Subject: Model submersible for our tank shows

Hello,

We run underwater-technology days for schools and museums, and we build our own show equipment. We now need a radio-controlled model research submersible that visitors can steer round a freshwater tank without a tether to snag. We would build ten a year.

It has to go ahead and astern, rise and dive, turn on the spot, and hover with its propellers stopped. It should look like a working research boat, with lights that work. The tanks are up to 5 m deep, and the operator stands up to 10 m away. A session lasts 0.9 hours on one charge. Please use the battery packs we own (4.8 V, 1,100 mAh, 29 × 29 × 51 mm, charged on the bench) and our 40 MHz receivers (13 × 18 × 38 mm).

The boat travels in a case pocket of 220 × 180 × 120 mm. It may weigh 1.2 kg at most, and must stand level on a table. Visitors are not gentle: whatever sticks out must take a 20 N knock, and the boat will be snatched out of the water with a 20 N pull. If a fitting does break off, the hull must stay dry.

Our staff must be able to cut all power from outside without opening the boat. If the radio fails or the battery runs low, it must come up by itself. We want to change worn parts ourselves with hand tools and a soldering iron.

We are a small model-making and light-metal workshop. We can pay for one set of dedicated production tools for the whole boat, and no more. Bought parts and outside work should stay under €900 a boat.

Regards,
Workshop and exhibits

## Design

**What a 5 m tank asks**

At 5 m the water presses with 0.049 MPa. A boat that hovers must weigh what it displaces, so the 1.2 kg limit sets the hull's size, not the case. A cylinder of 100 × 200 mm would fit the pocket, but needs almost 1.6 kg to dive. I aim at about one litre.

**One litre from one set of tools**

A long tube with a lid would need two different formed pieces. Splitting the hull in the middle gives two equal cans, so the one set of tools makes both. Each is deep-drawn from 0.5 mm steel, 88 mm across, with a knuckle of radius 21 and a crown of radius 100. Together they are 176 mm long and displace 0.99 litre; outside fittings bring this to about 1.06.

The hoop stress at 5 m is 0.049 × 44 / 0.5 = 4.3 MPa. Buckling governs so thin a wall: even unbraced over all 176 mm, the cylinder holds 0.92 × 206,000 × (0.5/44)^2.5 / (176/44) = 0.65 MPa in theory, 13 times the load. A flat end in the same sheet would see about 0.75 × 0.049 × (44/0.5)² = 285 MPa at its edge, beyond this steel's yield, so the ends are domed.

An acrylic tube would pass radio more easily, but it needs two end joints, and every fitting would hang on glue or a hole. Brass solders to steel without piercing it.

**Getting radio into a steel can**

A closed steel hull screens the receiver, so no metal touches both shells. Turned phenolic seats are bonded into both mouths. The six M3 screws, on a 97 mm circle, pass through phenolic spacers and nylon bushes. The aerial crosses the joint, so that the two shells act as the arms of a dipole.

The seal is a ring of 5 mm silicone tube, and a shoulder on the bow seat stops its squeeze at 4 mm. At 5 m the water pushes the halves together with 0.049 × 6,080 = 300 N, so the screws need only squeeze the seal.

**Four motors that live in the water**

One propeller and a rudder cannot turn a boat on the spot. Two drive thrusters, 120 mm apart, can; two upright ones, 129 mm apart, dive it. Each pair is of opposite hand, so the reactions cancel while both push the same way.

Dry motors would need four shaft seals, whose drag comes out of a rated torque of only 0.7 mN m. Cheap brushed motors therefore run flooded in printed nylon pods, and no shaft crosses the hull. They are wound for 9 V, and their drivers hold them to 0.18 A. At an estimated 2,400 rpm each gives 0.0007 × 251 = 0.18 W to its propeller. I expect about 0.2 N ahead and half of that in reverse, where the pod masks the stream. The motors' own bushes take the thrust.

The dive propellers are 30 mm across, with shafts 64.5 mm from the hull's axis. Their tips stay 5.5 mm outside the shell's widest line, so the shell does not mask them. They sit on top, so their strong direction is down.

**Hovering on 7 ml**

A light boat held down by thrusters would never hover with them stopped. A vented tank loses its air each time it dives. A syringe repeats: a 20 mm piston with 22 mm of stroke moves 6.9 ml, or 3.5 g either side of neutral.

At 5 m the piston sees 0.049 × 314 = 15.4 N; with friction I allow 20 N. The greased M4 screw and its washer take at most 0.55 mN m per newton, by estimate. That makes 11 mN m, against the gear motor's 24. At 80 rpm the piston moves 0.9 mm/s. The thread locks itself, so holding the piston costs no current. A limit switch at each end stops the piston, and a diode lets it back away.

The printed frame ties motor and barrel together, so almost none of this thrust reaches the hull. The nozzle is sealed by an O-ring in the dummy stern hatch.

**Fittings that break off dry**

The hull has nine holes: six wire glands, two lamp glands and the hatch. A soldered brass piece fills each, and leads are potted in epoxy. Everything else stands on whole sheet or over a gland's head. Rails, ladder, handle and lifting eye are soldered; pods, horns and lamps are glued over lugs, pegs or gland heads.

An upper lamp in one piece with its stem would fill its hole itself, and flood the hull if it were torn out. The stem is therefore a gland of its own, in which the LED's legs are potted. The lamp's head is glued to the shell round it, and can come away over the LED.

A 20 N push down on the middle of a dive pod puts 20 × 20.5 = 410 N mm on its glued feet. They straddle a threaded block, which takes the shear.

**Level in water and on the table**

Three steel keel weights lie low in the hull. By estimate they put the centre of mass 14 mm below the centre of buoyancy, which holds roll and pitch. Two baskets under the hull carry stainless shims of 2.3 g each in water, finer than the syringe's range. Seven are fitted to each, and either can hold none to fourteen. The four screw heads are the feet, 32 mm apart across and 68 mm along.

**Power, boards and leads**

The pack holds 4.8 × 1.1 = 5.3 Wh, so 0.9 hours allows 5.9 W. Four thrusters take 0.72 A, the gear motor 0.17 A and four LEDs 0.07 A; with the relay and electronics that makes 5.8 W. This would last 5.3 / 5.8 = 0.91 hours, and a tired pack would fall short. The controller therefore runs the two pairs of thrusters in turn, never together: 5.8 - 0.36 × 4.8 = 4.1 W, at the price of slower diving under way. Half the current to all four would barely overcome their friction.

A switch through the hull would need another seal. Instead a magnet set on the outside works a reed switch, which drops the main relay. On lost radio, or below 4.2 V, the controller stops the thrusters and empties the syringe.

Pack, receiver and boards ride on one chassis. The sockets that are unplugged in service stand outside the bow's mouth. The stern's leads have a loop, so that the halves can be parted while still connected.

**Making ten without moulds**

After the shells, nothing needs bought tooling. Pods, frames and propellers are sintered nylon; lamp housings, horns and the porthole rim are printed resin. Glands, hatch, pegs and upper lamps are turned brass, rails are bent wire, and baskets and shims are laser-cut. The clear dome is drawn over a plug that the workshop can turn. Motors, syringe, switches and screws are bought. Inner units stay within 70.8 mm, to pass the bow seat's 72 mm bore.

**Order of work and service**

All soldering on the shells comes first, because resin, nylon and epoxy would not survive it. Seats and keel weights are then bonded, the hull painted, and the glued fittings and pods added. The chassis and the ballast unit slide in from the open ends. Seal, band, plugs and six screws close the boat, and shims trim it afloat.

A thruster motor comes out once its cap's two hooks are pressed in, and there is spare lead to unsolder it. One set screw frees a propeller.

**Check against the brief**

- Manoeuvres: the layout gives all of them; thrust astern and upward is only about half. To be tested.
- Hover with propellers stopped: the syringe gives 3.5 g either way after trimming; to be tested afloat.
- Working lights: met, four lamps. The look, with porthole, ladder and hatch, is yours to judge.
- 5 m: the ballast drive has the torque, 11 against 24 mN m. The hull and its seals are to be tested under pressure.
- 10 m of radio: to be tested; this is the least certain target.
- 0.9 hours: enough on paper, 5.3 / 4.1 = 1.3, if the pack gives its full capacity before the 4.2 V limit; to be tested. A session needs 0.9 × 4.1 = 3.7 Wh, so a pack that has sunk below 70% of its capacity will fall short; I still have to ask you what yours measure.
- Your pack and receiver: both fit; the pack's box is 29.6 × 29.3 mm inside, and the receiver's corner passes the bore, 34.7 mm from the axis against 36.
- Case: met, 192 × 159 × 108 mm with propellers turning, in 220 × 180 × 120.
- Mass: met, 1,070 g of 1,200, before shims come off to match the 1.06 litres displaced.
- Standing level: met, on four feet at one height; a boat trimmed level has its centre of mass near their middle.
- 20 N knocks and snatch: to be tested, above all the glued pods. The propellers miss on paper: 20 N square on a dive blade's tip puts 20 × 12.3 / (5.8 × 2.1² / 6) = 58 MPa on its root, above sintered nylon's 48. Thicker roots or a guard ring must be drawn before release.
- Dry after a lost fitting: met where fittings stand on whole sheet; to be tested where a torn-off pod or lamp pulls its leads, or its LED's legs, at a potted gland. Glands and hatch fill holes, and one torn out would flood the hull, but they are kept low and outlast what hangs on them. At 20 MPa, low for soft solder, a gland's 7 mm flange over its 5 mm hole holds 19 × 20 = 380 N; its two leads, of 0.2 mm² copper at most, part at 2 × 0.2 × 250 = 100 N. A lamp gland, 7.5 mm over 6, holds 16 × 20 = 320 N; its LED's legs, 0.25 mm² of steel each, part at 2 × 0.25 × 400 = 200 N. The hatch, 26.5 mm over 22, holds 171 × 20 = 3,400 N, and its handwheel can snap off and leave the inlet plug screwed in.
- Power cut from outside: provided by the magnet; that enough of its field passes the steel to work the reed switch is to be tested.
- Coming up by itself: provided for, to be tested. There is no leak sensor, and 3.5 ml of leakage cancels the syringe's lift, so the pressure test must show less than that in a session.
- Own repairs: met for motors, propellers, main seal, battery and the syringe, which two screws free once the ballast unit is out; the LEDs are glued in and cannot be changed, but they are not wearing parts: even 5,000 hours, short for an LED at 17 mA, are 5,000 / 0.9 = 5,600 sessions. The wet motors are wearing parts, and need rinsing and oiling after use.
- One set of tools: met, one drawing set makes both shells, and the dome's plug is turned in your workshop. €900: not costed; equal shells, plain motors and a cut-down syringe serve it, but bought parts and outside work must be priced and added up before release.

**Next**

Every test still open above comes before release, and these two come first.

1. Break sample fittings off, upper lamps among them, and look for leaks.
2. Time a session on the oldest pack, with the thruster pairs taking turns.

design.py (build123d, millimetres) builds the pieces and their assembly, and ends with product, the parts list, where each made piece names the folder of its shop programs. Its other words: bodies: what moves as one, the first standing still; joins: how the copies of a body hold; joints: a tree, each at 0 in the pose drawn; loose: taken away before the rest moves; couples: gears, screws, belts and cables; followers: pushed along until they touch; cables: drawn only; order: each copy with the way it comes from, and how far; show: about six seconds of the product at work; yearly: how many are made in a year; spec: the ratings, loads, sizes and flows of such a product; drives: what moves each axis; balances: it walks, flies, swims or balances. Part 1 of 3:

FILE: design.py
"""A radio-controlled model research submersible: two steel cans, four flooded thrusters and a syringe ballast."""

import functools
import math

from build123d import *


# Each half of the hull has a frame of its own: x across, y up, z from the joint toward its dome. Angles run from the top toward +x.
AXIS_HEIGHT = 57
BOND = 0.05  # film of epoxy or solder
GLUE_GAP = 0.15  # a side, where a drawn or printed bore takes a glued piece
LEAD_IN = 0.3

# Shells: both come from one die, and are pierced only where a lead or the ballast water passes
HULL_R = 44
HULL_TIP = 88
KNUCKLE_R = 21
CROWN_R = 100
WALL = 0.5
DENT_ANGLES = (-90, -30, 30, 90)
DENT_R = 6
DENT_DEPTH = 1.8
DENT_START = 58
PEG, SHORT_PEG = (5.7, 5), (4, 1.2)  # across and high; soldered on the whole sheet, they locate what is set over them

# Main joint: no metal joins the two halves, so that radio passes between them
SEAL_GAP = 4  # the 5 mm tube is squeezed by a fifth
RIM_D = 90
RIM_T = 2
SEAT_T = 5
SEAT_BORE = 72
SPIGOT_D = 76.6
PILOT_BORE = 74
PILOT_PLAY = 0.1
PILOT_L = 2.5
SEAL_D = 5  # silicone tube 5 x 2, drawn without its bore
SEAL_CIRCLE = 82
BAND_T, BAND_W, BAND_GAP = 0.3, 3.7, 1
LUG_ANGLES = range(30, 360, 60)
LUG_START = 5
LUG_H = 8
SCREW_H = 4.5  # closing screws above the shell
CLOSING_L = 20
BLOCK_W, BLOCK_L = 8, 12
SPACER_D, SPACER_BORE = 6, 3.3  # the screws clamp through these, and not across the thin shells
BLOCK_DRILL, BLOCK_TAP = 9.5, 7.5
FORK_W, FORK_L = 11, 7
FORK_WEB = 3
FORK_SLOT, FORK_POCKET = 4, 6.6
BUSH_D, BUSH_L, BUSH_BORE, BUSH_FLANGE_D, BUSH_FLANGE_T = 3.8, 2.7, 3.1, 6, 1  # keeps each screw off its fork

# Thrusters
MOTOR_D, MOTOR_FLATS, MOTOR_L = 20.1, 15.1, 25  # can size 130
MOTOR_END, MOTOR_TAG, MOTOR_TAG_X = 5, 3, 6.6
MOTOR_BOSS_D, MOTOR_BOSS_H = 6.1, 1.6
SHAFT_D, SHAFT_L = 2, 9
POD_REACH = 64.5  # from the hull's axis
POD_D, POD_BORE, POD_L, POD_FLOOR = 23, 20.4, 35, 1.2
NECK_D = 22.4
CAP_D, CAP_BORE, CAP_T, CAP_SKIRT = 24.4, 22.8, 1.2, 3.5
HOOK_L, HOOK_ROOT, HOOK_T, HOOK_ARC, HOOK_NOSE, HOOK_PLAY = 8, 1.5, 0.9, 20, 2, 0.3
HOOK_BACK_R, HOOK_LEDGE_R, HOOK_BARB, WINDOW_ARC = 9.75, 9.9, 0.75, 30
FUNNEL_W, FUNNEL_THROAT, FUNNEL_FROM, FUNNEL_TO = 8.6, 4.3, -2, -6  # takes a cap that is turned 14 degrees, and leaves it within 3
RIB_X, RIB_T, RIB_LEDGE = 4.8, 1.2, 5.6
DRAIN_D, DRAIN_Y = 3.2, -6.5
VENT_D, VENT_Z, VENT_ANGLE = 1.5, -6, 55
WIRE_SLOT_W, WIRE_SLOT_L, WIRE_SLOT_X, WIRE_SLOT_Z = 1.6, 5, 2.9, -7.5
DIVE_AT, DIVE_TOP = 9, 17.5  # along the bow half, and the motor's face above the axis
DIVE_FOOT_W, DIVE_FOOT_UP, DIVE_FOOT_DOWN = 9.8, 7, 12
DRIVE_ANGLE, DRIVE_AT = 111.5, 53
DRIVE_FOOT, DRIVE_SOLE, DRIVE_FOOT_Z = (9, 18), (15, 25), -20.5  # at the pod, and where it is bonded to the hull
DRIVE_PROP_D, DRIVE_PITCH = 25, 20
DIVE_PROP_D, DIVE_PITCH = 30, 18
HUB_D, HUB_L, HUB_NOSE, HUB_GAP = 5.5, 8.1, 4.5, 2
HUB_BORE = 2.9
HUB_COLLAR_L, HUB_SHAFT_BORE = 3.6, 2.02
HUB_PLUG_D, HUB_PLUG_L, HUB_PLUG_CHAMFER = 3, 3.5, 0.2  # its knurled shank
BLADES, BLADE_Z = 3, 2.6
BLADE_ROWS = ((0.12, 0.17, 2.2), (0.3, 0.24, 1.9), (0.5, 0.35, 1.4), (0.7, 0.41, 1.1), (0.85, 0.35, 0.9), (0.95, 0.22, 0.8), (1, 0.07, 0.8))  # share of the radius, chord over diameter, thickness
GLAND_D, GLAND_H, GLAND_STEM, GLAND_STEM_L, GLAND_BORE = 7, 2, 5, 3, 3  # inside the potting each lead is bared and tinned, so that no water wicks along its strands
DIVE_GLAND = 64, 12.5  # angle, and place along the half
DRIVE_GLAND = 125, 12.5

# Bow
LAMP_X, LAMP_Y = 11, 1
LAMP_D, LAMP_H, LAMP_GLAND_D, LAMP_LIP = 11.5, 6.5, 7.5, 0.7
LAMP_STEM, LAMP_STEM_L = 6, 2
LED_D, LED_FLANGE_D, LED_L, LED_LEGS = 3, 3.8, 5.2, 4
LED_SEAT_D, LED_HOLE = 4, 3.5  # the legs clear the metal
LAMP_SEAT = 0.8
CONE_L, CONE_DEPTH, CONE_RIM, CONE_LIP, CONE_TAIL_D, CONE_TAIL_L = LAMP_H - LAMP_SEAT, 4.2, 1.2, 0.3, 5.5, 1.2  # the upper lamps' reflectors
FLOOD_AT, FLOOD_SPLAY, FLOOD_DIP = (24, -41.5, 79), 14, 12
FLOOD_D, FLOOD_L = 17.4, 28
REFLECTOR_D, REFLECTOR_L, REFLECTOR_TAIL_D, REFLECTOR_RIM = 15.6, 8, 6, 1.5
REFLECTOR_DEPTH, REFLECTOR_SEAT = 5, 6.5
FLOOD_GLAND = 151.5, 62
FLOOD_ROOM_D, FLOOD_ROOM_L, FLOOD_ARCH_R, FLOOD_ARCH_W = 4.4, 12, 4.5, 3.6  # the leads arch from the gland to the LED's legs
PORT_Y = -20.5
PORT_D, PORT_TOP_D, PORT_H, PORT_FLOOR = 32, 29, 2.5, 1
DOME_D, DOME_H, DOME_T = 26.5, 9, 1
HORN_AT, HORN_SPLAY, HORN_DIP = (27.5, -9.5, 89), 13, 40
HORN_D, HORN_DEPTH, HORN_T, HORN_NECK_D, HORN_L, HORN_PIP_D = 18.5, 3, 1, 8.5, 9.5, 3.4
HORN_PEG = 26.5, -5
RAIL_D, RAIL_X, RAIL_Y, RAIL_FOOT = 2, 33.5, 10.5, 2  # it meets the knuckle at a tangent, and runs on by its foot
ROD_D, ROD_BEND_R = 1.8, 2
STRUT_X, STRUT_Y, STRUT_FOOT = 16.5, 26.5, 2
EYE_AT, EYE_L, EYE_H, EYE_T, EYE_R, EYE_HOLE = 36, 13, 6.5, 2.5, 3.25, 3
BEACON_AT, BEACON_H, BEACON_D, BEACON_ROUND = 17, 5.6, 4.4, 1.5
BEACON_BASE, BEACON_NECK = (5.5, 1.2), (3.2, 1.5)
MAGNET_D, MAGNET_L, MAGNET_AT = 15, 11, (-113, 27)
MAGNET_BORE = 6  # sits on a peg

# Stern
HATCH_D, HATCH_H, HATCH_EDGE, HATCH_TOP_D, HATCH_R = 26.5, 4.7, 0.6, 10, 20
HATCH_HOLE, HATCH_STEP = 22, 1
HATCH_SPIGOT, HATCH_SPIGOT_L = 10, 4.2  # centres the barrel's cap, and ends 1.2 short of the syringe
NOZZLE_SOCKET = 4.8  # takes the syringe's Luer nozzle
NOZZLE_SEAL_D, NOZZLE_SEAL_L, NOZZLE_SEAL_AT = 6.6, 2, 1  # open toward the outside, squeezes an O-ring 4 x 1.5 by a fifth
INLET_D, INLET_STEM, INLET_STEM_L, INLET_FLANGE_D, INLET_FLANGE_T = 2.5, 4, 4, 9, 0.8
INLET_THREAD, INLET_PITCH, INLET_THREAD_L, INLET_TAP, INLET_DRILL = 8, 0.5, 3.1, 3.85, 4.6  # M8 x 0.5
INLET_RELIEF_D, INLET_RELIEF_L, INLET_NOSE_D, INLET_SOCKET_L = 7.2, 1.1, 6.4, 4
WHEEL_D, WHEEL_ROD, WHEEL_HUB_D, WHEEL_HUB_L = 11.5, 1.6, 6, 3
SPOKE_W, SPOKE_T = 2.4, 1.4
HANDLE_W, HANDLE_Y, HANDLE_Z = 12, 15.5, 92
LADDER_W, LADDER_Y, LADDER_Z = 16.5, -14, 93
LADDER_L, RUNG_FIRST, RUNG_PITCH = 28, 2.2, 8.6
STAY_Y = LADDER_Y - LADDER_L + RUNG_FIRST
LADDER_FOOT, HANDLE_FOOT, STAY_FOOT = 6, 4, 2.6  # the rods end in feet that are soldered flat on the shell
PAD_W, PAD_L, PAD_H, PAD_Y = 15, 12, 1.2, -29
PAD_LID_W, PAD_LID_L, PAD_LID_H = 10, 6.5, 2.4

# Trim baskets
BASKET_W, BASKET_L, BASKET_T, BASKET_R, BASKET_TAB, BASKET_AT = 58, 14, 1, 3, 6, 34
FOOT_H = 1.65  # the heads of the two screws are the feet
TRIM_L, TRIM_W, TRIM_T, TRIM_R, TRIM_PITCH = 48, 14, 3, 2, 32
SHIM_T, SHIMS, SHIM_HOLE = 0.5, 7, 3.4  # 2.3 g each in water; a basket takes from none to 14

# Inside: everything passes the seat's bore, and is screwed to the keel weights from the open end
ENVELOPE_R = 35.4
KEEL_W, KEEL_L, KEEL_TOP = 40, 18.5, -27
KEEL_AFT = 42  # the third weight levels the boat
KEEL_SCREW_X, KEEL_SCREW_Y, KEEL_DRILL, KEEL_TAP = 8, -31, 12, 9
LIP_W, LIP_T, FRAME_T = 26, 3, 2
POST_D, PILOT_D, BOARD_T, BOARD_HOLE = 5.5, 1.7, 1.6, 2.4

# Bow chassis
BATTERY_W, BATTERY_L, BATTERY_AT = 29, 51, 25  # four AA cells, two by two
BATTERY_PLAY, CRADLE_WALL, CRADLE_END = 0.3, 2.4, 2.9  # the pack slides out toward the joint
FOAM_W, FOAM_T, FOAM_FITTED = 20, 2, 1.4
KEEPER_W, KEEPER_T, KEEPER_FOOT, KEEPER_TOP = 10, 4.5, -34.5, -15
ARM_ROOT, ARM_END, ROOF_W, ROOF_AT = -1, -28, 4, (30, 56)  # two arms carry the board's sockets out past the joint
NOSE_D, NOSE_END = 9, 85.8  # sits on a peg in the bow's crown
RECEIVER_W, RECEIVER_H, RECEIVER_L, RECEIVER_Y, RECEIVER_AT = 13, 18, 38, -17, 29
SERVO_PLUG_W, SERVO_PLUG_L, SERVO_PLUG_H, SERVO_PLUG_IN, SERVO_PLUG_X, SERVO_PLUG_AT = 7.6, 12.7, 14, 8, 7.8, 9
SERVO_PITCH = 2.54  # standard servo pins
CONTROL_W, CONTROL_L, CONTROL_AT, CONTROL_POST_H = 34.4, 96, (0, 9, 12), 5.7
CONTROL_HOLES = [(x, y) for x in (-13.7, 13.7) for y in (-44, 33)]
BALLAST_SOCKET, POWER_SOCKET, DRIVE_SOCKET, BOW_SOCKET = (-13, 45), (-1.5, 43), (11.3, 45), (0, 23.5)  # on the control board, y aft
RECEIVER_SOCKET, SWITCH_SOCKET = (13, -26), (-13, -28)
REED_W, REED_L, REED_AT, REED_POST_H = 14, 44, (-24.5, -15.5, 40), 7
REED_HOLES, REED_SOCKET = [(2.5, y) for y in (-16, 16)], (2.5, 0)
REED_OFFSET = 7.5  # ahead of the magnet's axis, on which a reed feels no field along its blades
PH = 2, 3.9, 4.5, 6, 8  # JST PH: pitch, length beyond the pins, width, height, height with its plug
VH = 3.96, 3.9, 8.5, 9.4, 16.5  # JST VH
VH_HOLE, PIN_ROW, PLUG_GRIP = 1.7, 0.55, 0.02  # the row of pins lies off the middle of its header
WIRE_D, POWER_WIRE_D, CORE_OFFSET = 1, 1.6, 0.6
HARNESS_Y = 28  # the bow's leads run this high, clear of all that slides in with the chassis

# Ballast, along the stern half
STROKE = 22  # 6.9 ml
BARREL_BORE, BARREL_D, BARREL_L, BARREL_END, BARREL_FLOOR = 20, 22, 30, 82, 1.2  # 20 ml syringe, cut down
NOZZLE_D, NOZZLE_L, NOZZLE_TAPER, NOZZLE_BORE = 4, 7.5, 0.06, 2  # ISO 80369-7 Luer cone
PISTON_L, PISTON_AT, BUTTON_D, BUTTON_NECK_D = 7, 62, 13, 10
PLUNGER_D, PLUNGER_FLANGE_D, PLUNGER_L, PLUNGER_BORE = 9, 18, 33, 4.6
NUT_D, NUT_L = 5, 6  # M4 heat-set insert
FIN_W, FIN_DEPTH, FIN_L = 3, 8.5, 10
CAM_X, CAM_L, CAM_RAMP, CAM_H = 7.1, 5, 2.2, 3.6
GEARMOTOR_AT, MOTOR_WALL, MOTOR_WALL_W = 4, 3.5, 16
N20_W, N20_H, N20_GEARS, N20_CAN, N20_TAG, N20_TAG_X = 12, 10, 9, 15, 3, 4
N20_SHAFT, N20_FLAT, N20_SHAFT_L, N20_BOSS, N20_BOSS_H, N20_SCREWS = 3, 2.5, 10, 4, 0.8, 9
N20_HEAD_SINK = 1.8  # its screws enter 1.3 of the 1.5 that the gearbox allows
WASHER_D, WASHER_BORE, WASHER_T = 7, 3.2, 0.5
COUPLING_D, COUPLING_L, COUPLING_BORE_L, SET_SCREW_Z = 8, 9.5, 7, 3.5
COUPLING_BORE = 3.02  # reamed, slides on the gear motor's shaft
LEAD_D, LEAD_PITCH, LEAD_L = 4, 0.7, 31  # M4
DECK_Y, DECK_W, SLEEVE_END, SLEEVE_T, SHOULDER_BORE = -5.5, 15.5, 74, 1.5, 19
TIE_X, TIE_TOP = -9.5, 2  # a wall that carries the piston's thrust from the sleeve back to the motor
CAP_SCREWS, CAP_BOSS_L, CAP_LUG_T, CAP_COLLAR_L, CAP_COLLAR_PLAY = 30.8, 8, 4.5, 1.6, 0.3  # the barrel's cap
SWITCH_L, SWITCH_H, SWITCH_T, SWITCH_BELOW, SWITCH_PITCH = 12.8, 6.5, 5.8, 1.5, 6.5
SWITCH_PX, SWITCH_PD, SWITCH_FREE, SWITCH_TAG_X, SWITCH_TAG_L = -1.5, 1.6, 5.9, 5.08, 3.5
SWITCH_PRESS, SWITCH_LEAD = 0.7, 1.1  # it trips on the cam's ramp, 0.4 before the end of the stroke
SWITCH_SET_D, NUT_PLATE, NUT_PLATE_R = 3.2, (11.5, 5, 2), 1  # wide holes let each switch be set 0.6 either way
SWITCH_WASHER = 5, 2.2, 0.3
DIODE_D, DIODE_L, DIODE_LEAD, DIODE_LEG = 2.7, 5.2, 0.7, 4.5


def sin(a):
    return math.sin(math.radians(a))


def cos(a):
    return math.cos(math.radians(a))


UP = Align.CENTER, Align.CENTER, Align.MIN
DOWN = Align.CENTER, Align.CENTER, Align.MAX
SIDES = -1, 1
BOW = Pos(0, 0, AXIS_HEIGHT) * Rot(90, 0, 0)
STERN = Pos(0, 0, AXIS_HEIGHT) * Rot(0, 0, 180) * Rot(90, 0, 0)
HALVES = BOW, STERN

RIM_Z = SEAL_GAP / 2 + RIM_T
SHELL_Z = RIM_Z + 2 * BOND
CROWN_Z = HULL_TIP - CROWN_R
CROWN_ANGLE = math.degrees(math.asin((HULL_R - KNUCKLE_R) / (CROWN_R - KNUCKLE_R)))
KNUCKLE_Z = CROWN_Z + (CROWN_R - KNUCKLE_R) * cos(CROWN_ANGLE)
HATCH_Z = CROWN_Z + math.sqrt(CROWN_R**2 - (HATCH_HOLE / 2) ** 2) + BOND
KEEL_AT = RIM_Z + SEAT_T + BOND  # the first two weights butt on the seats


def on_flank(angle, z, r=HULL_R):
    """A place on the shell's side: z points outward, y toward the joint."""
    return Rot(0, 0, -angle) * Pos(0, r, z) * Rot(-90, 0, 0)


def on_dome(x, y, lift=0):
    """A place on the crown or its knuckle, or `lift` above them: z points outward."""
    r, crown, knuckle = math.hypot(x, y), CROWN_R + lift, KNUCKLE_R + lift
    if r < crown * sin(CROWN_ANGLE):
        slope = math.degrees(math.asin(r / crown))
        z = CROWN_Z + crown * cos(slope)
    else:
        slope = math.degrees(math.asin((r - HULL_R + KNUCKLE_R) / knuckle))
        z = KNUCKLE_Z + knuckle * cos(slope)
    way = math.degrees(math.atan2(y, x))
    return Pos(x, y, z) * Rot(0, 0, way) * Rot(0, slope, 0) * Rot(0, 0, -way)


def aimed(at, splay, dip, side):
    return Pos(side * at[0], at[1], at[2]) * Rot(0, side * splay, 0) * Rot(dip, 0, 0)


def flood_place(side):
    return aimed(FLOOD_AT, FLOOD_SPLAY, FLOOD_DIP, side)


def horn_place(side):
    return aimed(HORN_AT, HORN_SPLAY, HORN_DIP, side)


def dive_place(side):
    """The motor's face: z along the shaft, -y toward the hull."""
    return Pos(side * POD_REACH, DIVE_TOP, DIVE_AT) * Rot(-90, 0, 0) * Rot(0, 0, -side * 90)


def drive_place(side):
    return Rot(0, 0, -side * DRIVE_ANGLE) * Pos(0, POD_REACH, DRIVE_AT)


def lug_place(angle):
    return Rot(0, 0, -angle) * Pos(0, HULL_R + SCREW_H, LUG_START)


def turned(*corners):
    """The half section of a round piece, through corners (radius, z)."""
    with BuildSketch(Plane.XZ) as section:
        with BuildLine():
            Polyline(*corners, close=True)
        make_face()
    return section.sketch


@functools.cache
def can(inset, start):
    """The solid form of a hull half, `inset` under its outer face."""
    def knuckle(a):
        return HULL_R - KNUCKLE_R + (KNUCKLE_R - inset) * sin(a), KNUCKLE_Z + (KNUCKLE_R - inset) * cos(a)

    def crown(a):
        return (CROWN_R - inset) * sin(a), CROWN_Z + (CROWN_R - inset) * cos(a)

    with BuildPart() as form:
        with BuildSketch(Plane.XZ):
            with BuildLine():
                Polyline(crown(0), (0, start), (HULL_R - inset, start), knuckle(90))
                ThreePointArc(knuckle(90), knuckle(60), knuckle(CROWN_ANGLE))
                ThreePointArc(crown(CROWN_ANGLE), crown(CROWN_ANGLE / 2), crown(0))
            make_face()
        revolve(axis=Axis.Z)
    return form.part.rotate(Axis.Z, -90)


def hull_seen_from(place):
    """The hull with its film of glue, in the frame of a fitting that is seated on it."""
    return can(-BOND, 0).moved(place.inverse())


@functools.cache
def dented_can(inset, start=SHELL_Z):
    with BuildPart() as punch:
        with BuildSketch(Plane.XZ):
            with Locations((0, HULL_R / 2)):
                SlotCenterToCenter(HULL_R, 2 * (DENT_R + inset), rotation=90)
            split(bisect_by=Plane.YZ)
        revolve(axis=Axis.Z)
    with BuildPart() as form:
        add(can(inset, start))
        for angle in DENT_ANGLES:
            add(Rot(0, 0, -angle) * Pos(0, HULL_R + DENT_R - DENT_DEPTH, DENT_START) * Rot(0, 0, 90) * punch.part, mode=Mode.SUBTRACT)
    return form.part


def shell_holes(stern):
    """Each hole of a shell: its place, with z outward, and its drill. A soldered brass piece fills each."""
    if stern:
        return [*[(on_flank(side * DRIVE_GLAND[0], DRIVE_GLAND[1]), GLAND_STEM) for side in SIDES], (Pos(0, 0, HULL_TIP), HATCH_HOLE)]
    return [*[(on_dome(side * LAMP_X, LAMP_Y), LAMP_STEM) for side in SIDES],
            *[(on_flank(side * angle, z), GLAND_STEM) for angle, z in (FLOOD_GLAND, DIVE_GLAND) for side in SIDES]]


def shell(stern):
    with BuildPart() as part:
        add(dented_can(0))
        add(dented_can(WALL), mode=Mode.SUBTRACT)
        for place, d in shell_holes(stern):
            with Locations(place):
                Cylinder(d / 2, 7, mode=Mode.SUBTRACT)
    return part.part


def make_bow_shell():
    return shell(False)


def make_stern_shell():
    return shell(True)


SEAT_D = 2 * (HULL_R - WALL - GLUE_GAP)


def seat_outside():
    face, back = SEAL_GAP / 2, RIM_Z + SEAT_T
    return [(RIM_D / 2 - 0.5, face), (RIM_D / 2, face + 0.5), (RIM_D / 2, RIM_Z - 0.5), (RIM_D / 2 - 0.5, RIM_Z),
            (SEAT_D / 2, RIM_Z), (SEAT_D / 2, back - 0.5), (SEAT_D / 2 - 0.5, back)]


def make_bow_seat():
    """Its spigot carries the seal, enters the stern seat and stops the squeeze."""
    pilot, stop, back = (PILOT_BORE - PILOT_PLAY) / 2, -SEAL_GAP / 2, RIM_Z + SEAT_T
    with BuildPart() as seat:
        revolve(turned(*seat_outside(), (SEAT_BORE / 2 + 0.5, back), (SEAT_BORE / 2, back - 0.5), (SEAT_BORE / 2, stop - PILOT_L + LEAD_IN),
                       (SEAT_BORE / 2 + LEAD_IN, stop - PILOT_L), (pilot - LEAD_IN, stop - PILOT_L), (pilot, stop - PILOT_L + LEAD_IN), (pilot, stop),
                       (SPIGOT_D / 2 - LEAD_IN, stop), (SPIGOT_D / 2, stop + LEAD_IN), (SPIGOT_D / 2, SEAL_GAP / 2)), Axis.Z)
    return seat.part


def make_stern_seat():
    bore, face, back = PILOT_BORE / 2, SEAL_GAP / 2, RIM_Z + SEAT_T
    with BuildPart() as seat:
        revolve(turned(*seat_outside(), (bore + 0.5, back), (bore, back - 0.5), (bore, face + 0.5), (bore + 0.5, face)), Axis.Z)
    return seat.part


def make_main_seal():
    with BuildPart() as seal:
        Torus(SEAL_CIRCLE / 2, SEAL_D / 2)
    return seal.part


BAND_R = (SEAL_CIRCLE + SEAL_D) / 2 + BOND
BAND_ANGLE = 360 - BAND_GAP


def make_cover_band():
    with BuildPart() as band:
        with BuildSketch(Plane.XZ):
            with Locations((BAND_R + BAND_T / 2, 0)):
                Rectangle(BAND_T, BAND_W)
        revolve(axis=Axis.Z, revolution_arc=BAND_ANGLE)
    return band.part


def lug_section(width):
    """A lug seen along its screw, hollowed to the shell."""
    with BuildSketch() as section:
        with Locations((0, LUG_H - SCREW_H)):
            Rectangle(width, LUG_H + 1, align=(Align.CENTER, Align.MAX))
        fillet(section.vertices().group_by(Axis.Y)[-1], 0.5)
        with Locations((0, -HULL_R - SCREW_H)):
            Circle(HULL_R + BOND, mode=Mode.SUBTRACT)
    return section.sketch


def make_threaded_block():
    with BuildPart() as block:
        extrude(lug_section(BLOCK_W), BLOCK_L)
        Cylinder(3 / 2, BLOCK_TAP, align=UP, mode=Mode.SUBTRACT)  # M3
        Cylinder(2.5 / 2, BLOCK_DRILL, align=UP, mode=Mode.SUBTRACT)
    return block.part


def make_fork():
    with BuildPart() as fork:
        extrude(lug_section(FORK_W), FORK_L)
        for width, floor in ((FORK_SLOT, 0), (FORK_POCKET, FORK_WEB)):
            with BuildSketch(Plane.XY.offset(floor)):
                with Locations((0, LUG_H / 2)):
                    SlotCenterToCenter(LUG_H, width, rotation=90)
            extrude(amount=FORK_L, mode=Mode.SUBTRACT)
    return fork.part


def make_spacer():
    bore, outside, length = SPACER_BORE / 2, SPACER_D / 2, 2 * LUG_START
    with BuildPart() as spacer:
        revolve(turned((bore, 0), (outside, 0), (outside, length - LEAD_IN), (outside - LEAD_IN, length), (bore + LEAD_IN, length), (bore, length - LEAD_IN)), Axis.Z)
    return spacer.part


def make_insulating_bush():
    with BuildPart() as bush:
        Cylinder(BUSH_FLANGE_D / 2, BUSH_FLANGE_T, align=UP)
        Cylinder(BUSH_D / 2, BUSH_L, align=DOWN)
        Hole(BUSH_BORE / 2)
    return bush.part


def peg(d, height):
    with BuildPart() as pin:
        Cylinder(d / 2, height, align=UP)
        chamfer(pin.edges().group_by(Axis.Z)[-1], LEAD_IN)
    return pin.part


def make_peg():
    return peg(*PEG)


def make_short_peg():
    return peg(*SHORT_PEG)


def peg_room(d, height):
    with BuildPart() as room:
        Cylinder(d / 2 + GLUE_GAP, 2 * (height + GLUE_GAP))
    return room.part


def sector(middle, arc, *corners):
    with BuildPart() as part:
        revolve(turned(*corners).rotate(Axis.Z, middle - arc / 2), Axis.Z, arc)
    return part.part


def pod_tube(vents):
    """The motor stands on the ledges of four ribs, which also key its flats. The cap hooks under two square ledges: in a window toward the hull, and in a pocket opposite, to which a funnel leads."""
    with BuildPart() as tube:
        neck, bore, step = NECK_D / 2, POD_BORE / 2, -CAP_SKIRT - HOOK_PLAY
        revolve(turned((0, -POD_L), (POD_D / 2 - 0.6, -POD_L), (POD_D / 2, 0.6 - POD_L), (POD_D / 2, step), (neck, step),
                       (neck, -0.6), (neck - LEAD_IN, 0), (bore, 0), (bore, POD_FLOOR - POD_L), (0, POD_FLOOR - POD_L)), Axis.Z)
        ledge, foot, pocket = HOOK_PLAY - HOOK_L, -HOOK_L - HOOK_NOSE - HOOK_PLAY, HOOK_LEDGE_R + HOOK_BARB + BOND
        for middle, reach in ((-90, POD_D), (90, pocket)):
            add(sector(middle, WINDOW_ARC, (bore, FUNNEL_FROM), (HOOK_LEDGE_R, step), (HOOK_LEDGE_R, ledge), (bore, ledge)))
            add(sector(middle, WINDOW_ARC, (HOOK_BACK_R, ledge), (reach, ledge), (reach, foot), (HOOK_BACK_R, foot)), mode=Mode.SUBTRACT)
        flat, wall = MOTOR_FLATS / 2 + 0.15, POD_BORE / 2 - 0.6
        for x in (-RIB_X, RIB_X):
            with BuildSketch(Plane.YZ.offset(x)):
                with BuildLine():
                    Polyline((RIB_LEDGE, POD_FLOOR - POD_L), (wall, POD_FLOOR - POD_L), (wall, -2), (flat, -5), (flat, -MOTOR_L), (RIB_LEDGE, -MOTOR_L), close=True)
                make_face()
                mirror(about=Plane.YZ)
            extrude(amount=RIB_T / 2, both=True)
        with BuildSketch(Plane.XZ.offset(-flat - LEAD_IN)):
            with BuildLine():
                Polyline((FUNNEL_W / 2, FUNNEL_FROM), (FUNNEL_THROAT / 2, FUNNEL_TO), (FUNNEL_THROAT / 2, foot), (FUNNEL_W / 2, foot), close=True)
            make_face()
            mirror(about=Plane.YZ)
        extrude(amount=bore - flat - LEAD_IN, dir=(0, 1, 0))
        with Locations((0, DRAIN_Y, -POD_L)):
            Cylinder(DRAIN_D / 2, POD_FLOOR, align=UP, mode=Mode.SUBTRACT)
        with Locations(*[Rot(0, 0, side * VENT_ANGLE) * Pos(0, -POD_D / 2, VENT_Z) * Rot(90, 0, 0) for side in vents]):
            Cylinder(VENT_D / 2, 3, mode=Mode.SUBTRACT)
        with Locations(Pos(0, POD_D / 2, (ledge + foot) / 2) * Rot(90, 0, 0)):
            Cylinder(VENT_D / 2, 3, mode=Mode.SUBTRACT)  # a pin frees the outer hook
    return tube.part


def make_dive_pod():
    """Its two feet straddle a threaded block and butt against the rim."""
    with BuildPart() as feet:
        with BuildSketch(Plane.XZ.offset(POD_D / 2 - 2)):
            with Locations((0, -DIVE_TOP + (DIVE_FOOT_UP - DIVE_FOOT_DOWN) / 2)):
                RectangleRounded(DIVE_FOOT_W, DIVE_FOOT_UP + DIVE_FOOT_DOWN, 1)
            with Locations((0, -DIVE_TOP)):
                Rectangle(DIVE_FOOT_W, BLOCK_W + 0.4, mode=Mode.SUBTRACT)
        extrude(amount=POD_REACH - HULL_R)
        add(hull_seen_from(dive_place(1)), mode=Mode.SUBTRACT)
        Cylinder(POD_BORE / 2 + 0.5, POD_L, align=DOWN, mode=Mode.SUBTRACT)
    with BuildPart() as pod:
        add(pod_tube([-1]))
        add(feet.part)
        with BuildSketch(Plane.XZ.offset(POD_BORE / 2 - 1)):
            with Locations(*[(side * WIRE_SLOT_X, WIRE_SLOT_Z) for side in SIDES]):
                SlotOverall(WIRE_SLOT_L, WIRE_SLOT_W, rotation=90)
        extrude(amount=3, mode=Mode.SUBTRACT)
    return pod.part


def make_drive_pod():
    """Its foot spreads toward the hull, and is bonded over a peg."""
    with BuildPart() as foot:
        for size, reach in ((DRIVE_FOOT, POD_D / 2 - 2), (DRIVE_SOLE, POD_REACH - HULL_R + 1.5)):
            with BuildSketch(Plane.XZ.offset(reach)):
                with Locations((0, DRIVE_FOOT_Z)):
                    RectangleRounded(*size, 3)
        loft()
        add(hull_seen_from(drive_place(1)), mode=Mode.SUBTRACT)
        add(drive_place(1).inverse() * on_flank(DRIVE_ANGLE, DRIVE_AT + DRIVE_FOOT_Z) * peg_room(*PEG), mode=Mode.SUBTRACT)
        Cylinder(POD_BORE / 2 + 0.5, POD_L, align=DOWN, mode=Mode.SUBTRACT)
    with BuildPart() as pod:
        add(pod_tube(SIDES))
        add(foot.part)
    return pod.part


def make_pod_cap():
    """Holds the motor down by two hooks beside its flats; it lifts off once both are pressed in."""
    bore, hole, back = CAP_BORE / 2, MOTOR_BOSS_D / 2 + 0.15, HOOK_BACK_R
    barb, tip = HOOK_LEDGE_R + HOOK_BARB, -HOOK_L - HOOK_NOSE
    with BuildPart() as cap:
        revolve(turned((hole, CAP_T), (CAP_D / 2 - 0.4, CAP_T), (CAP_D / 2, CAP_T - 0.4), (CAP_D / 2, -CAP_SKIRT), (bore, -CAP_SKIRT),
                       (bore, 0), (hole + LEAD_IN, 0), (hole, LEAD_IN)), Axis.Z)
        for side in SIDES:
            add(sector(side * 90, HOOK_ARC, (back - HOOK_ROOT, 0), (back, 0), (back, -HOOK_L), (barb, -HOOK_L), (barb, -HOOK_L - 0.4), (back - 0.2, tip), (back - HOOK_T, tip), (back - HOOK_T, -HOOK_L)))
    return cap.part


def propeller(d, pitch, hand):
    with BuildPart() as blade:
        for share, chord, thickness in BLADE_ROWS:
            r = share * d / 2
            with BuildSketch(Plane.YZ.offset(r)):
                with Locations((0, BLADE_Z)):
                    SlotOverall(chord * d, thickness, rotation=hand * math.degrees(math.atan2(pitch, 2 * math.pi * r)))
        loft()
    with BuildPart() as screw:
        with BuildSketch(Plane.XZ):
            with BuildLine():
                Polyline((0, HUB_L), (0, 0), (HUB_D / 2, 0), (HUB_D / 2, HUB_L - HUB_NOSE))
                EllipticalCenterArc((0, HUB_L - HUB_NOSE), HUB_D / 2, HUB_NOSE, start_angle=0, arc_size=90)
            make_face()
        revolve(axis=Axis.Z)
        with PolarLocations(0, BLADES, start_angle=60):
            add(blade.part)
        Cylinder(HUB_BORE / 2, HUB_PLUG_L, align=UP, mode=Mode.SUBTRACT)
    return screw.part


def make_hub_plug():
    """Slides on the motor's shaft, so that a broken propeller comes off with one key."""
    with BuildPart() as plug:
        Cylinder(HUB_D / 2, HUB_COLLAR_L, align=DOWN)
        Cylinder(HUB_PLUG_D / 2, HUB_PLUG_L, align=UP)  # knurled
        chamfer(plug.edges().group_by(Axis.Z)[-1], HUB_PLUG_CHAMFER)
        Hole(HUB_SHAFT_BORE / 2)
        with Locations(flat_at(0, 0, -HUB_COLLAR_L / 2)):
            Cylinder(2 / 2, HUB_D, align=UP, mode=Mode.SUBTRACT)  # M2
    return plug.part


def make_drive_propeller_right():
    return propeller(DRIVE_PROP_D, DRIVE_PITCH, 1)


def make_drive_propeller_left():
    return propeller(DRIVE_PROP_D, DRIVE_PITCH, -1)


def make_dive_propeller_right():
    return propeller(DIVE_PROP_D, DIVE_PITCH, 1)


def make_dive_propeller_left():
    return propeller(DIVE_PROP_D, DIVE_PITCH, -1)


def make_wire_gland():
    stem = GLAND_STEM / 2 - BOND
    with BuildPart() as gland:
        revolve(turned((GLAND_BORE / 2, -GLAND_STEM_L), (stem - LEAD_IN, -GLAND_STEM_L), (stem, LEAD_IN - GLAND_STEM_L), (stem, 0),
                       (GLAND_D / 2, 0), (GLAND_D / 2, GLAND_H), (GLAND_BORE / 2, GLAND_H)), Axis.Z)
        fillet(gland.edges().group_by(Axis.Z)[-1].sort_by(SortBy.RADIUS)[-1], GLAND_H - 0.5)
    return gland.part


CONE_D = LAMP_D - 2 * LAMP_LIP


def cone_back(play):
    """The back of an upper reflector, from its tail to its rim."""
    tail, rim = CONE_TAIL_D / 2 + play, CONE_D / 2 - BOND + play
    return [(tail, -CONE_L), (tail, CONE_TAIL_L - CONE_L), (rim, -CONE_RIM), (rim, 0)]


def make_lamp_gland():
    """Soldered into the shell; the resin in its stem is the seal, and not the LED."""
    stem, flange = LAMP_STEM / 2 - BOND, LAMP_GLAND_D / 2
    with BuildPart() as gland:
        revolve(turned((LED_HOLE / 2, -LAMP_STEM_L), (stem - LEAD_IN, -LAMP_STEM_L), (stem, LEAD_IN - LAMP_STEM_L), (stem, 0),
                       (flange, 0), (flange, LAMP_SEAT), (LED_HOLE / 2, LAMP_SEAT)), Axis.Z)
    return gland.part


def make_upper_lamp():
    """A head that is glued to the shell round its gland, and not to the gland; its foot is turned to the slope of the crown."""
    room, mouth, roof = LAMP_GLAND_D / 2 + GLUE_GAP, LAMP_D / 2, LAMP_SEAT + GLUE_GAP
    with BuildPart() as lamp:
        revolve(turned(*[(r, BOND - r**2 / (2 * CROWN_R)) for r in (room, mouth)], (mouth, LAMP_H),
                       *[(r, LAMP_H + z) for r, z in cone_back(BOND)[:0:-1]], (CONE_TAIL_D / 2 + BOND, roof), (room, roof)), Axis.Z)
    return lamp.part


def make_upper_reflector():
    with BuildPart() as reflector:
        revolve(turned(*cone_back(0), (CONE_D / 2 - BOND - CONE_LIP, 0), (LED_SEAT_D / 2, -CONE_DEPTH), (LED_SEAT_D / 2, -CONE_L)), Axis.Z)
    return reflector.part


def make_reflector():
    mouth, tail = REFLECTOR_D / 2 - BOND, REFLECTOR_TAIL_D / 2
    with BuildPart() as reflector:
        revolve(turned((LED_HOLE / 2, -REFLECTOR_L), (tail - LEAD_IN, -REFLECTOR_L), (tail, LEAD_IN - REFLECTOR_L), (tail, -REFLECTOR_DEPTH - 0.5), (mouth, -REFLECTOR_RIM), (mouth, 0),
                       (mouth - 0.4, 0), (LED_SEAT_D / 2, -REFLECTOR_DEPTH), (LED_SEAT_D / 2, -REFLECTOR_SEAT), (LED_HOLE / 2, -REFLECTOR_SEAT)), Axis.Z)
    return reflector.part


def make_port_lamp_housing():
    """A bullet under the bow; it sits over the head of a potted gland, and is no part of the seal."""
    place = flood_place(1)
    gland = place.inverse() * on_flank(*FLOOD_GLAND)
    mouth, tail = REFLECTOR_D / 2 - BOND + GLUE_GAP, REFLECTOR_TAIL_D / 2 + GLUE_GAP
    with BuildPart() as housing:
        with BuildSketch(Plane.XZ):
            with BuildLine():
                Polyline((0, -FLOOD_L), (0, 0), (FLOOD_D / 2, 0), (FLOOD_D / 2, -3))
                EllipticalCenterArc((0, -3), FLOOD_D / 2, FLOOD_L - 3, start_angle=270, arc_size=90)
            make_face()
        revolve(axis=Axis.Z)
        add(hull_seen_from(place), mode=Mode.SUBTRACT)
        revolve(turned((0, 0), (mouth, 0), (mouth, -REFLECTOR_RIM), (tail, -REFLECTOR_DEPTH - 0.5), (tail, -REFLECTOR_L - 0.2), (FLOOD_ROOM_D / 2, -REFLECTOR_L - 0.2),
                       (FLOOD_ROOM_D / 2, -FLOOD_ROOM_L), (0, -FLOOD_ROOM_L)), Axis.Z, mode=Mode.SUBTRACT)
        add(gland * peg_room(GLAND_D, GLAND_H), mode=Mode.SUBTRACT)
        with Locations(gland * Pos(0, -FLOOD_ARCH_R + WIRE_D, GLAND_H) * Rot(0, 90, 0)):
            Cylinder(FLOOD_ARCH_R, FLOOD_ARCH_W, mode=Mode.SUBTRACT)
    return housing.part


def make_starboard_lamp_housing():
    with BuildPart() as housing:
        mirror(make_port_lamp_housing(), Plane.YZ)
    return housing.part


def make_porthole_rim():
    with BuildPart() as rim:
        revolve(turned((0, -3), (PORT_D / 2, -3), (PORT_D / 2, PORT_H - 2.5), (PORT_TOP_D / 2, PORT_H), (DOME_D / 2 + 0.15 + LEAD_IN, PORT_H),
                       (DOME_D / 2 + 0.15, PORT_H - LEAD_IN), (DOME_D / 2 + 0.15, PORT_FLOOR), (0, PORT_FLOOR)), Axis.Z)
        Cylinder(SHORT_PEG[0] / 2 + 1.5, SHORT_PEG[1] + PORT_FLOOR, align=UP)
        add(hull_seen_from(on_dome(0, PORT_Y)), mode=Mode.SUBTRACT)
        add(peg_room(*SHORT_PEG), mode=Mode.SUBTRACT)
    return rim.part


DOME_R = ((DOME_D / 2) ** 2 + DOME_H**2) / (2 * DOME_H)


def make_dome():
    with BuildPart() as dome:
        with Locations((0, 0, DOME_H - DOME_R)):
            Sphere(DOME_R)
            Sphere(DOME_R - DOME_T, mode=Mode.SUBTRACT)
        split(bisect_by=Plane.XY)
    return dome.part


def make_port_horn():
    """A dish that looks ahead and down, on a neck that is cut to the bow."""
    place, mouth, neck, pip = horn_place(1), HORN_D / 2, HORN_NECK_D / 2, HORN_PIP_D / 2
    with BuildPart() as horn:
        with BuildSketch(Plane.XZ):
            with BuildLine():
                Polyline((neck, -HORN_DEPTH - HORN_T - 0.5), (neck, 0.6 - HORN_L), (neck - 0.6, -HORN_L), (0, -HORN_L), (0, -0.5))
                RadiusArc((0, -0.5), (pip, -0.5 - pip), pip)
                Line((pip, -0.5 - pip), (pip, -HORN_DEPTH))
                RadiusArc((pip, -HORN_DEPTH), (mouth - HORN_T, 0), -mouth * 1.2)
                Polyline((mouth - HORN_T, 0), (mouth, 0), (mouth, -HORN_T))
                RadiusArc((mouth, -HORN_T), (neck, -HORN_DEPTH - HORN_T - 0.5), mouth * 1.3)
            make_face()
        revolve(axis=Axis.Z)
        add(hull_seen_from(place), mode=Mode.SUBTRACT)
        add(place.inverse() * on_dome(*HORN_PEG) * peg_room(*SHORT_PEG), mode=Mode.SUBTRACT)
    return horn.part


def make_starboard_horn():
    with BuildPart() as horn:
        mirror(make_port_horn(), Plane.YZ)
    return horn.part


RAIL_END = on_dome(RAIL_X, RAIL_Y, RAIL_D / 2 + BOND).z_axis
RAIL_SLOPE = math.degrees(math.atan2(RAIL_END.direction.X, RAIL_END.direction.Z))
RAIL_ARC_R = RAIL_X / sin(RAIL_SLOPE)
RAIL_START = -RAIL_X - RAIL_FOOT * cos(RAIL_SLOPE), 0, -RAIL_FOOT * sin(RAIL_SLOPE)


def make_guard_rail():
    with BuildPart() as rail:
        with BuildLine(Plane.XZ) as path:
            Line(RAIL_START[::2], (-RAIL_X, 0))
            RadiusArc((-RAIL_X, 0), (RAIL_X, 0), RAIL_ARC_R)
            PolarLine((RAIL_X, 0), RAIL_FOOT, -RAIL_SLOPE)
        with BuildSketch(Plane(RAIL_START, z_dir=(cos(RAIL_SLOPE), 0, sin(RAIL_SLOPE)))):
            Circle(RAIL_D / 2)
        sweep(path=path.line)
    return rail.part


STRUT_END = on_dome(STRUT_X, STRUT_Y, ROD_D / 2 + BOND).z_axis
STRUT_SLOPE = math.degrees(math.atan2(STRUT_END.direction.Y, STRUT_END.direction.Z))
STRUT_L = STRUT_FOOT + (STRUT_Y - RAIL_Y) / cos(STRUT_SLOPE) - RAIL_D / 2 - BOND


def strut_place(side):
    return Pos(side * STRUT_X, STRUT_Y, STRUT_END.position.Z) * Rot(90 - STRUT_SLOPE, 0, 0) * Pos(0, 0, -STRUT_FOOT)


def make_strut():
    with BuildPart() as strut:
        Cylinder(ROD_D / 2, STRUT_L, align=UP)
    return strut.part


def bent_rod(corners):
    with BuildPart() as rod:
        with BuildLine() as path:
            FilletPolyline(*corners, radius=ROD_BEND_R)
        with BuildSketch(Plane(corners[0], z_dir=corners[1] - corners[0])):
            Circle(ROD_D / 2)
        sweep(path=path.line)
    return rod.part


def leg(x, y, top, run):
    """A rod's corners from the tip of its foot, which lies on the dome for `run` upward or downward, to the top of its leg; measured from (0, y, top)."""
    sole = on_dome(x, y + run * 2 / 3, ROD_D / 2 + BOND).z_axis
    slope = sole.direction.Y / sole.direction.Z
    return [*[Vector(x, v, sole.position.Z - top - slope * (y + v - sole.position.Y)) for v in (run, 0)], Vector(x, 0, 0)]


HANDLE_PATH = [corner for side in SIDES for corner in leg(side * HANDLE_W / 2, HANDLE_Y, HANDLE_Z, HANDLE_FOOT)[::-side]]
LADDER_PATH = [corner for side in SIDES for corner in [*leg(side * LADDER_W / 2, LADDER_Y, LADDER_Z, -LADDER_FOOT), Vector(side * LADDER_W / 2, -LADDER_L, 0)][::-side]]
STAY_PATH = [corner - Vector(LADDER_W / 2, 0, 0) for corner in leg(LADDER_W / 2, STAY_Y, LADDER_Z - ROD_D / 2, -STAY_FOOT)]
RUNG_L = LADDER_W - ROD_D


def make_handle():
    return bent_rod(HANDLE_PATH)


def make_ladder_frame():
    return bent_rod(LADDER_PATH)


def make_rung():
    with BuildPart() as rung:
        Cylinder(ROD_D / 2, RUNG_L, rotation=(0, 90, 0))
    return rung.part


def make_ladder_stay():
    return bent_rod(STAY_PATH)


EYE_SLOPE = math.degrees(math.atan2(EYE_R - EYE_H, EYE_L - EYE_R) + math.acos(EYE_R / math.hypot(EYE_L - EYE_R, EYE_H - EYE_R)))


def make_lifting_eye():
    centre = EYE_H - EYE_R
    with BuildPart() as eye:
        with BuildSketch():
            with BuildLine():
                Polyline((-EYE_R, centre), (-EYE_R, 0), (EYE_L - EYE_R, 0), (EYE_R * cos(EYE_SLOPE), centre + EYE_R * sin(EYE_SLOPE)))
                CenterArc((0, centre), EYE_R, EYE_SLOPE, 180 - EYE_SLOPE)
            make_face()
            with Locations((0, centre)):
                Circle(EYE_HOLE / 2, mode=Mode.SUBTRACT)
        extrude(amount=EYE_T)
    return eye.part


def make_beacon():
    (base, base_h), (neck, neck_h) = BEACON_BASE, BEACON_NECK
    with BuildPart() as beacon:
        revolve(turned((0, 0), (base / 2, 0), (base / 2, base_h), (neck / 2, base_h), (neck / 2, base_h + neck_h),
                       (BEACON_D / 2, base_h + neck_h), (BEACON_D / 2, BEACON_H), (0, BEACON_H)), Axis.Z)
        fillet(beacon.edges().filter_by(GeomType.CIRCLE).sort_by(Axis.Z)[-1], BEACON_ROUND)
    return beacon.part


INLET_AT = HATCH_H - INLET_FLANGE_T
SEAL_FLOOR = NOZZLE_SEAL_AT - HATCH_SPIGOT_L
INLET_L = INLET_AT - SEAL_FLOOR - NOZZLE_SEAL_L


def make_hatch():
    """The dummy hatch is the ballast's inlet. The O-ring is pushed over the syringe's nozzle from outside, in plain view."""
    spigot, step, end, socket_r, seal = HATCH_SPIGOT / 2 - BOND, HATCH_HOLE / 2 - BOND, -HATCH_SPIGOT_L, NOZZLE_SOCKET / 2, NOZZLE_SEAL_D / 2
    recess, major, core = INLET_FLANGE_D / 2 + BOND, INLET_THREAD / 2, (INLET_THREAD - INLET_PITCH) / 2
    with BuildPart() as hatch:
        with BuildSketch(Plane.XZ):
            with BuildLine():
                Polyline((HATCH_TOP_D / 2, HATCH_H), (recess, HATCH_H), (recess, INLET_AT), (major, INLET_AT), (major, INLET_AT - INLET_TAP), (core, INLET_AT - INLET_TAP),
                         (core, INLET_AT - INLET_DRILL), (seal, INLET_AT - INLET_DRILL), (seal, SEAL_FLOOR), (socket_r, SEAL_FLOOR), (socket_r, end + LEAD_IN), (socket_r + LEAD_IN, end),
                         (spigot - LEAD_IN, end), (spigot, end + LEAD_IN), (spigot, -HATCH_STEP), (step, -HATCH_STEP), (step, 0), (HATCH_D / 2, 0), (HATCH_D / 2, HATCH_EDGE))
                RadiusArc((HATCH_D / 2, HATCH_EDGE), (HATCH_TOP_D / 2, HATCH_H), -HATCH_R)
            make_face()
        revolve(axis=Axis.Z)
    return hatch.part


def make_inlet_plug():
    """Screwed in by the handwheel, finger-tight; its nose shuts the O-ring's groove, and the water passes its stem."""
    stem, nose, major, relief, top = INLET_STEM / 2 - BOND, INLET_NOSE_D / 2, INLET_THREAD / 2, INLET_RELIEF_D / 2, INLET_FLANGE_T + INLET_STEM_L
    with BuildPart() as plug:
        revolve(turned((INLET_D / 2, top), (INLET_D / 2, INLET_SOCKET_L - INLET_L), (NOZZLE_SOCKET / 2, INLET_SOCKET_L - INLET_L), (NOZZLE_SOCKET / 2, -INLET_L),
                       (nose - LEAD_IN, -INLET_L), (nose, LEAD_IN - INLET_L), (nose, -INLET_THREAD_L), (major - LEAD_IN, -INLET_THREAD_L), (major, LEAD_IN - INLET_THREAD_L),
                       (major, -INLET_RELIEF_L), (relief, -INLET_RELIEF_L), (relief, 0), (INLET_FLANGE_D / 2, 0), (INLET_FLANGE_D / 2, INLET_FLANGE_T),
                       (stem, INLET_FLANGE_T), (stem, top - LEAD_IN), (stem - LEAD_IN, top)), Axis.Z)  # the stem is knurled
    return plug.part


def make_handwheel():
    ring = (WHEEL_D - WHEEL_ROD) / 2
    with BuildPart() as wheel:
        Cylinder(WHEEL_HUB_D / 2, INLET_STEM_L, align=UP)
        with Locations((0, 0, WHEEL_HUB_L)):
            Torus(ring, WHEEL_ROD / 2)
            with PolarLocations(ring - 1.25, 3, start_angle=90):
                Box(2.5, SPOKE_W, SPOKE_T)
        Cylinder(INLET_STEM / 2 - BOND + GLUE_GAP, INLET_STEM_L, align=UP, mode=Mode.SUBTRACT)
    return wheel.part


def make_stern_pad():
    """An oval coaming with a raised lid."""
    with BuildPart() as pad:
        with BuildSketch(Plane.XY.offset(PAD_H)):
            Ellipse(PAD_W / 2, PAD_L / 2)
        extrude(amount=-3 * PAD_H)
        fillet(pad.edges().group_by(Axis.Z)[-1], 0.5)
        with BuildSketch():
            RectangleRounded(PAD_LID_W, PAD_LID_L, 2)
        extrude(amount=PAD_LID_H)
        fillet(pad.edges().group_by(Axis.Z)[-1], 0.7)
        add(hull_seen_from(on_dome(0, PAD_Y)), mode=Mode.SUBTRACT)
        add(peg_room(*SHORT_PEG), mode=Mode.SUBTRACT)
    return pad.part


BASKET_FLARE = 44  # its tabs lie on the shell this far from the keel


def basket_corners():
    """The inner face of the strap, from the tip of one tab to the other; its floor's underside is z = 0."""
    x, r = BASKET_W / 2 - BASKET_T, HULL_R + BOND
    knee = AXIS_HEIGHT - FOOT_H - (r - x * sin(BASKET_FLARE)) / cos(BASKET_FLARE)
    half = [(x, BASKET_T), (x, knee), (x + BASKET_TAB * cos(BASKET_FLARE), knee + BASKET_TAB * sin(BASKET_FLARE))]
    return [(-u, v) for u, v in half[::-1]] + half


def make_trim_basket():
    with BuildPart() as basket:
        with BuildSketch(Plane.XZ):
            with BuildLine() as inner:
                FilletPolyline(*basket_corners(), radius=BASKET_R)
                offset(amount=BASKET_T, side=Side.RIGHT)
            make_face()
        extrude(amount=BASKET_L / 2, both=True)
        with GridLocations(TRIM_PITCH, 0, 2, 1):
            Cylinder(3.4 / 2, 3 * BASKET_T, mode=Mode.SUBTRACT)
    return basket.part


def trim_plate(thickness, hole):
    with BuildPart() as plate:
        with BuildSketch():
            RectangleRounded(TRIM_L, TRIM_W, TRIM_R)
            with GridLocations(TRIM_PITCH, 0, 2, 1):
                Circle(hole / 2, mode=Mode.SUBTRACT)
        extrude(amount=thickness)
    return plate.part


def make_trim_weight():
    """Tops the stack of shims, and is the nut of both feet."""
    return trim_plate(TRIM_T, 3)  # M3


def make_trim_shim():
    return trim_plate(SHIM_T, SHIM_HOLE)

def make_magnet():
    with BuildPart() as magnet:
        Cylinder(MAGNET_D / 2, MAGNET_L, align=UP)
        Hole(MAGNET_BORE / 2)
        chamfer(magnet.edges().filter_by(GeomType.CIRCLE), 0.4)
    return magnet.part


def make_keel_weight():
    with BuildPart() as keel:
        with BuildSketch() as section:
            with Locations((0, -KEEL_TOP)):
                Circle(HULL_R - WALL - BOND)
            Rectangle(KEEL_W, HULL_R, align=(Align.CENTER, Align.MAX), mode=Mode.INTERSECT)
            fillet(section.vertices().group_by(Axis.Y)[-1], 1)
        extrude(amount=KEEL_L)
        with Locations((0, KEEL_SCREW_Y - KEEL_TOP)), GridLocations(KEEL_SCREW_X, 0, 3, 1):
            Cylinder(3 / 2, KEEL_TAP, align=UP, mode=Mode.SUBTRACT)  # M3
            Cylinder(2.5 / 2, KEEL_DRILL, align=UP, mode=Mode.SUBTRACT)
    return keel.part


def slab(x0, x1, y0, y1, z0, z1):
    return Solid.make_box(abs(x1 - x0), y1 - y0, z1 - z0, Plane((min(x0, x1), y0, z0)))


def keel_lip(top, screws):
    """The end plate by which a chassis is screwed to its keel weight."""
    with BuildPart() as lip:
        with BuildSketch(Plane.XY.offset(KEEL_AT)):
            Circle(ENVELOPE_R)
            with Locations((0, top)):
                Rectangle(LIP_W, HULL_R, align=(Align.CENTER, Align.MAX), mode=Mode.INTERSECT)
            with Locations(*[(n * KEEL_SCREW_X, KEEL_SCREW_Y) for n in screws]):
                Circle(3.4 / 2, mode=Mode.SUBTRACT)
        extrude(amount=-LIP_T)
    return lip.part


def flat_at(x, y, z):
    """A level place in a half: z up, y toward the joint."""
    return Pos(x, y, z) * Rot(-90, 0, 0)


CONTROL, REED = flat_at(*CONTROL_AT), flat_at(*REED_AT)
CRADLE_FLOOR = KEEL_TOP + FRAME_T
CRADLE_X = BATTERY_W / 2 + BATTERY_PLAY + CRADLE_WALL
CRADLE_FRONT = BATTERY_AT + BATTERY_L + FOAM_FITTED
RECEIVER = Pos(CRADLE_X + BOND, RECEIVER_Y, RECEIVER_AT)
SERVO_PLUG = RECEIVER * flat_at(SERVO_PLUG_X, RECEIVER_H - SERVO_PLUG_IN, SERVO_PLUG_AT)


def make_bow_chassis():
    """A box for the battery, held at both ends, with a ledge for the receiver and posts for the two boards."""
    inner, start, end = CRADLE_X - CRADLE_WALL, KEEL_AT - LIP_T, CRADLE_FRONT + CRADLE_END
    top, roof, nose = CONTROL_AT[1], CRADLE_FLOOR + BATTERY_W + BATTERY_PLAY, PEG[0] / 2 + GLUE_GAP
    with BuildPart() as chassis:
        add(slab(-CRADLE_X, CRADLE_X, KEEL_TOP, CRADLE_FLOOR, start, end))
        add(keel_lip(CRADLE_FLOOR, (-1, 0, 1)))
        for side in SIDES:
            with BuildSketch(Plane.YZ.offset(side * inner)):
                with BuildLine():
                    Polyline((CRADLE_FLOOR, start), (ARM_ROOT, start), (top - CONTROL_POST_H, ARM_END), (top, ARM_END), (top, end), (CRADLE_FLOOR, end), close=True)
                make_face()
            extrude(amount=CRADLE_WALL, dir=(side, 0, 0))
        add(slab(-inner, inner, CRADLE_FLOOR, top, CRADLE_FRONT, end))
        for z in ROOF_AT:
            add(slab(-inner, inner, roof, roof + FRAME_T, z - ROOF_W / 2, z + ROOF_W / 2))
        revolve(turned((nose, end), (NOSE_D / 2, end), (NOSE_D / 2, NOSE_END), (nose + 0.5, NOSE_END), (nose, NOSE_END - 0.5)), Axis.Z)
        add(slab(CRADLE_X, CRADLE_X + RECEIVER_W - 2, RECEIVER_Y - FRAME_T, RECEIVER_Y, RECEIVER_AT, RECEIVER_AT + RECEIVER_L))
        for hole in REED_HOLES:
            x, y, z = (REED * Pos(*hole)).position
            add(slab(-CRADLE_X, x, y - REED_POST_H, y, z - FRAME_T, z + FRAME_T))
        for board, holes, height in ((CONTROL, CONTROL_HOLES, CONTROL_POST_H), (REED, REED_HOLES, REED_POST_H)):
            with Locations(*[board * Pos(*hole) for hole in holes]):
                Cylinder(POST_D / 2, height, align=DOWN)
                Cylinder(PILOT_D / 2, height, align=DOWN, mode=Mode.SUBTRACT)
    return chassis.part


def make_battery_keeper():
    """Lies on the chassis' floor and holds the pack against its foam; one screw frees it."""
    lip = KEEL_AT - LIP_T
    with BuildPart() as keeper:
        with BuildSketch(Plane.YZ):
            with BuildLine():
                Polyline((KEEPER_FOOT, lip - KEEPER_T), (KEEPER_TOP, lip - KEEPER_T), (KEEPER_TOP, BATTERY_AT), (CRADLE_FLOOR, BATTERY_AT), (CRADLE_FLOOR, lip), (KEEPER_FOOT, lip), close=True)
            make_face()
        extrude(amount=KEEPER_W / 2, both=True)
        with Locations((0, KEEL_SCREW_Y, lip)):
            Cylinder(3.4 / 2, KEEPER_T, align=DOWN, mode=Mode.SUBTRACT)
    return keeper.part


def make_battery_foam():
    with BuildPart() as foam:
        Box(FOAM_W, FOAM_W, FOAM_T, align=DOWN)
    return foam.part


def make_battery():
    with BuildPart() as pack:
        with BuildSketch():
            RectangleRounded(BATTERY_W, BATTERY_W, BATTERY_W / 4)
        extrude(amount=BATTERY_L)
        fillet(pack.edges().group_by(Axis.Z)[0] + pack.edges().group_by(Axis.Z)[-1], 1)
    return pack.part


def make_receiver():
    with BuildPart() as case:
        Box(RECEIVER_W, RECEIVER_H, RECEIVER_L, align=Align.MIN)
        fillet(case.edges(), 0.8)
        with Locations(RECEIVER.inverse() * SERVO_PLUG):
            Box(SERVO_PLUG_W, SERVO_PLUG_L, SERVO_PLUG_H, align=UP, mode=Mode.SUBTRACT)
    return case.part


def make_servo_plug():
    with BuildPart() as plug:
        Box(SERVO_PLUG_W + PLUG_GRIP, SERVO_PLUG_L, SERVO_PLUG_H, align=UP)
        chamfer(plug.edges().group_by(Axis.Z)[0], LEAD_IN)
    return plug.part


def bare_board(width, length, holes, power_sockets):
    with BuildPart() as board:
        with BuildSketch():
            RectangleRounded(width, length, 1.5)
            with Locations(*holes):
                Circle(BOARD_HOLE / 2, mode=Mode.SUBTRACT)
            for x, y in power_sockets:
                with Locations((x, y + PIN_ROW)), GridLocations(VH[0], 0, 2, 1):
                    Circle(VH_HOLE / 2, mode=Mode.SUBTRACT)
        extrude(amount=BOARD_T)
    return board.part


def make_control_board():
    return bare_board(CONTROL_W, CONTROL_L, CONTROL_HOLES, [POWER_SOCKET])


def make_reed_board():
    return bare_board(REED_W, REED_L, REED_HOLES, [])


def plug_outline(family, pins, grip=0):
    pitch, ends, width = family[:3]
    with BuildSketch() as outline:
        Rectangle((pins - 1) * pitch + ends - 1 + grip, width - 1)
        with Locations((0, -width / 2)):
            Rectangle(1, 1, align=(Align.CENTER, Align.MIN))  # key
    return outline.sketch
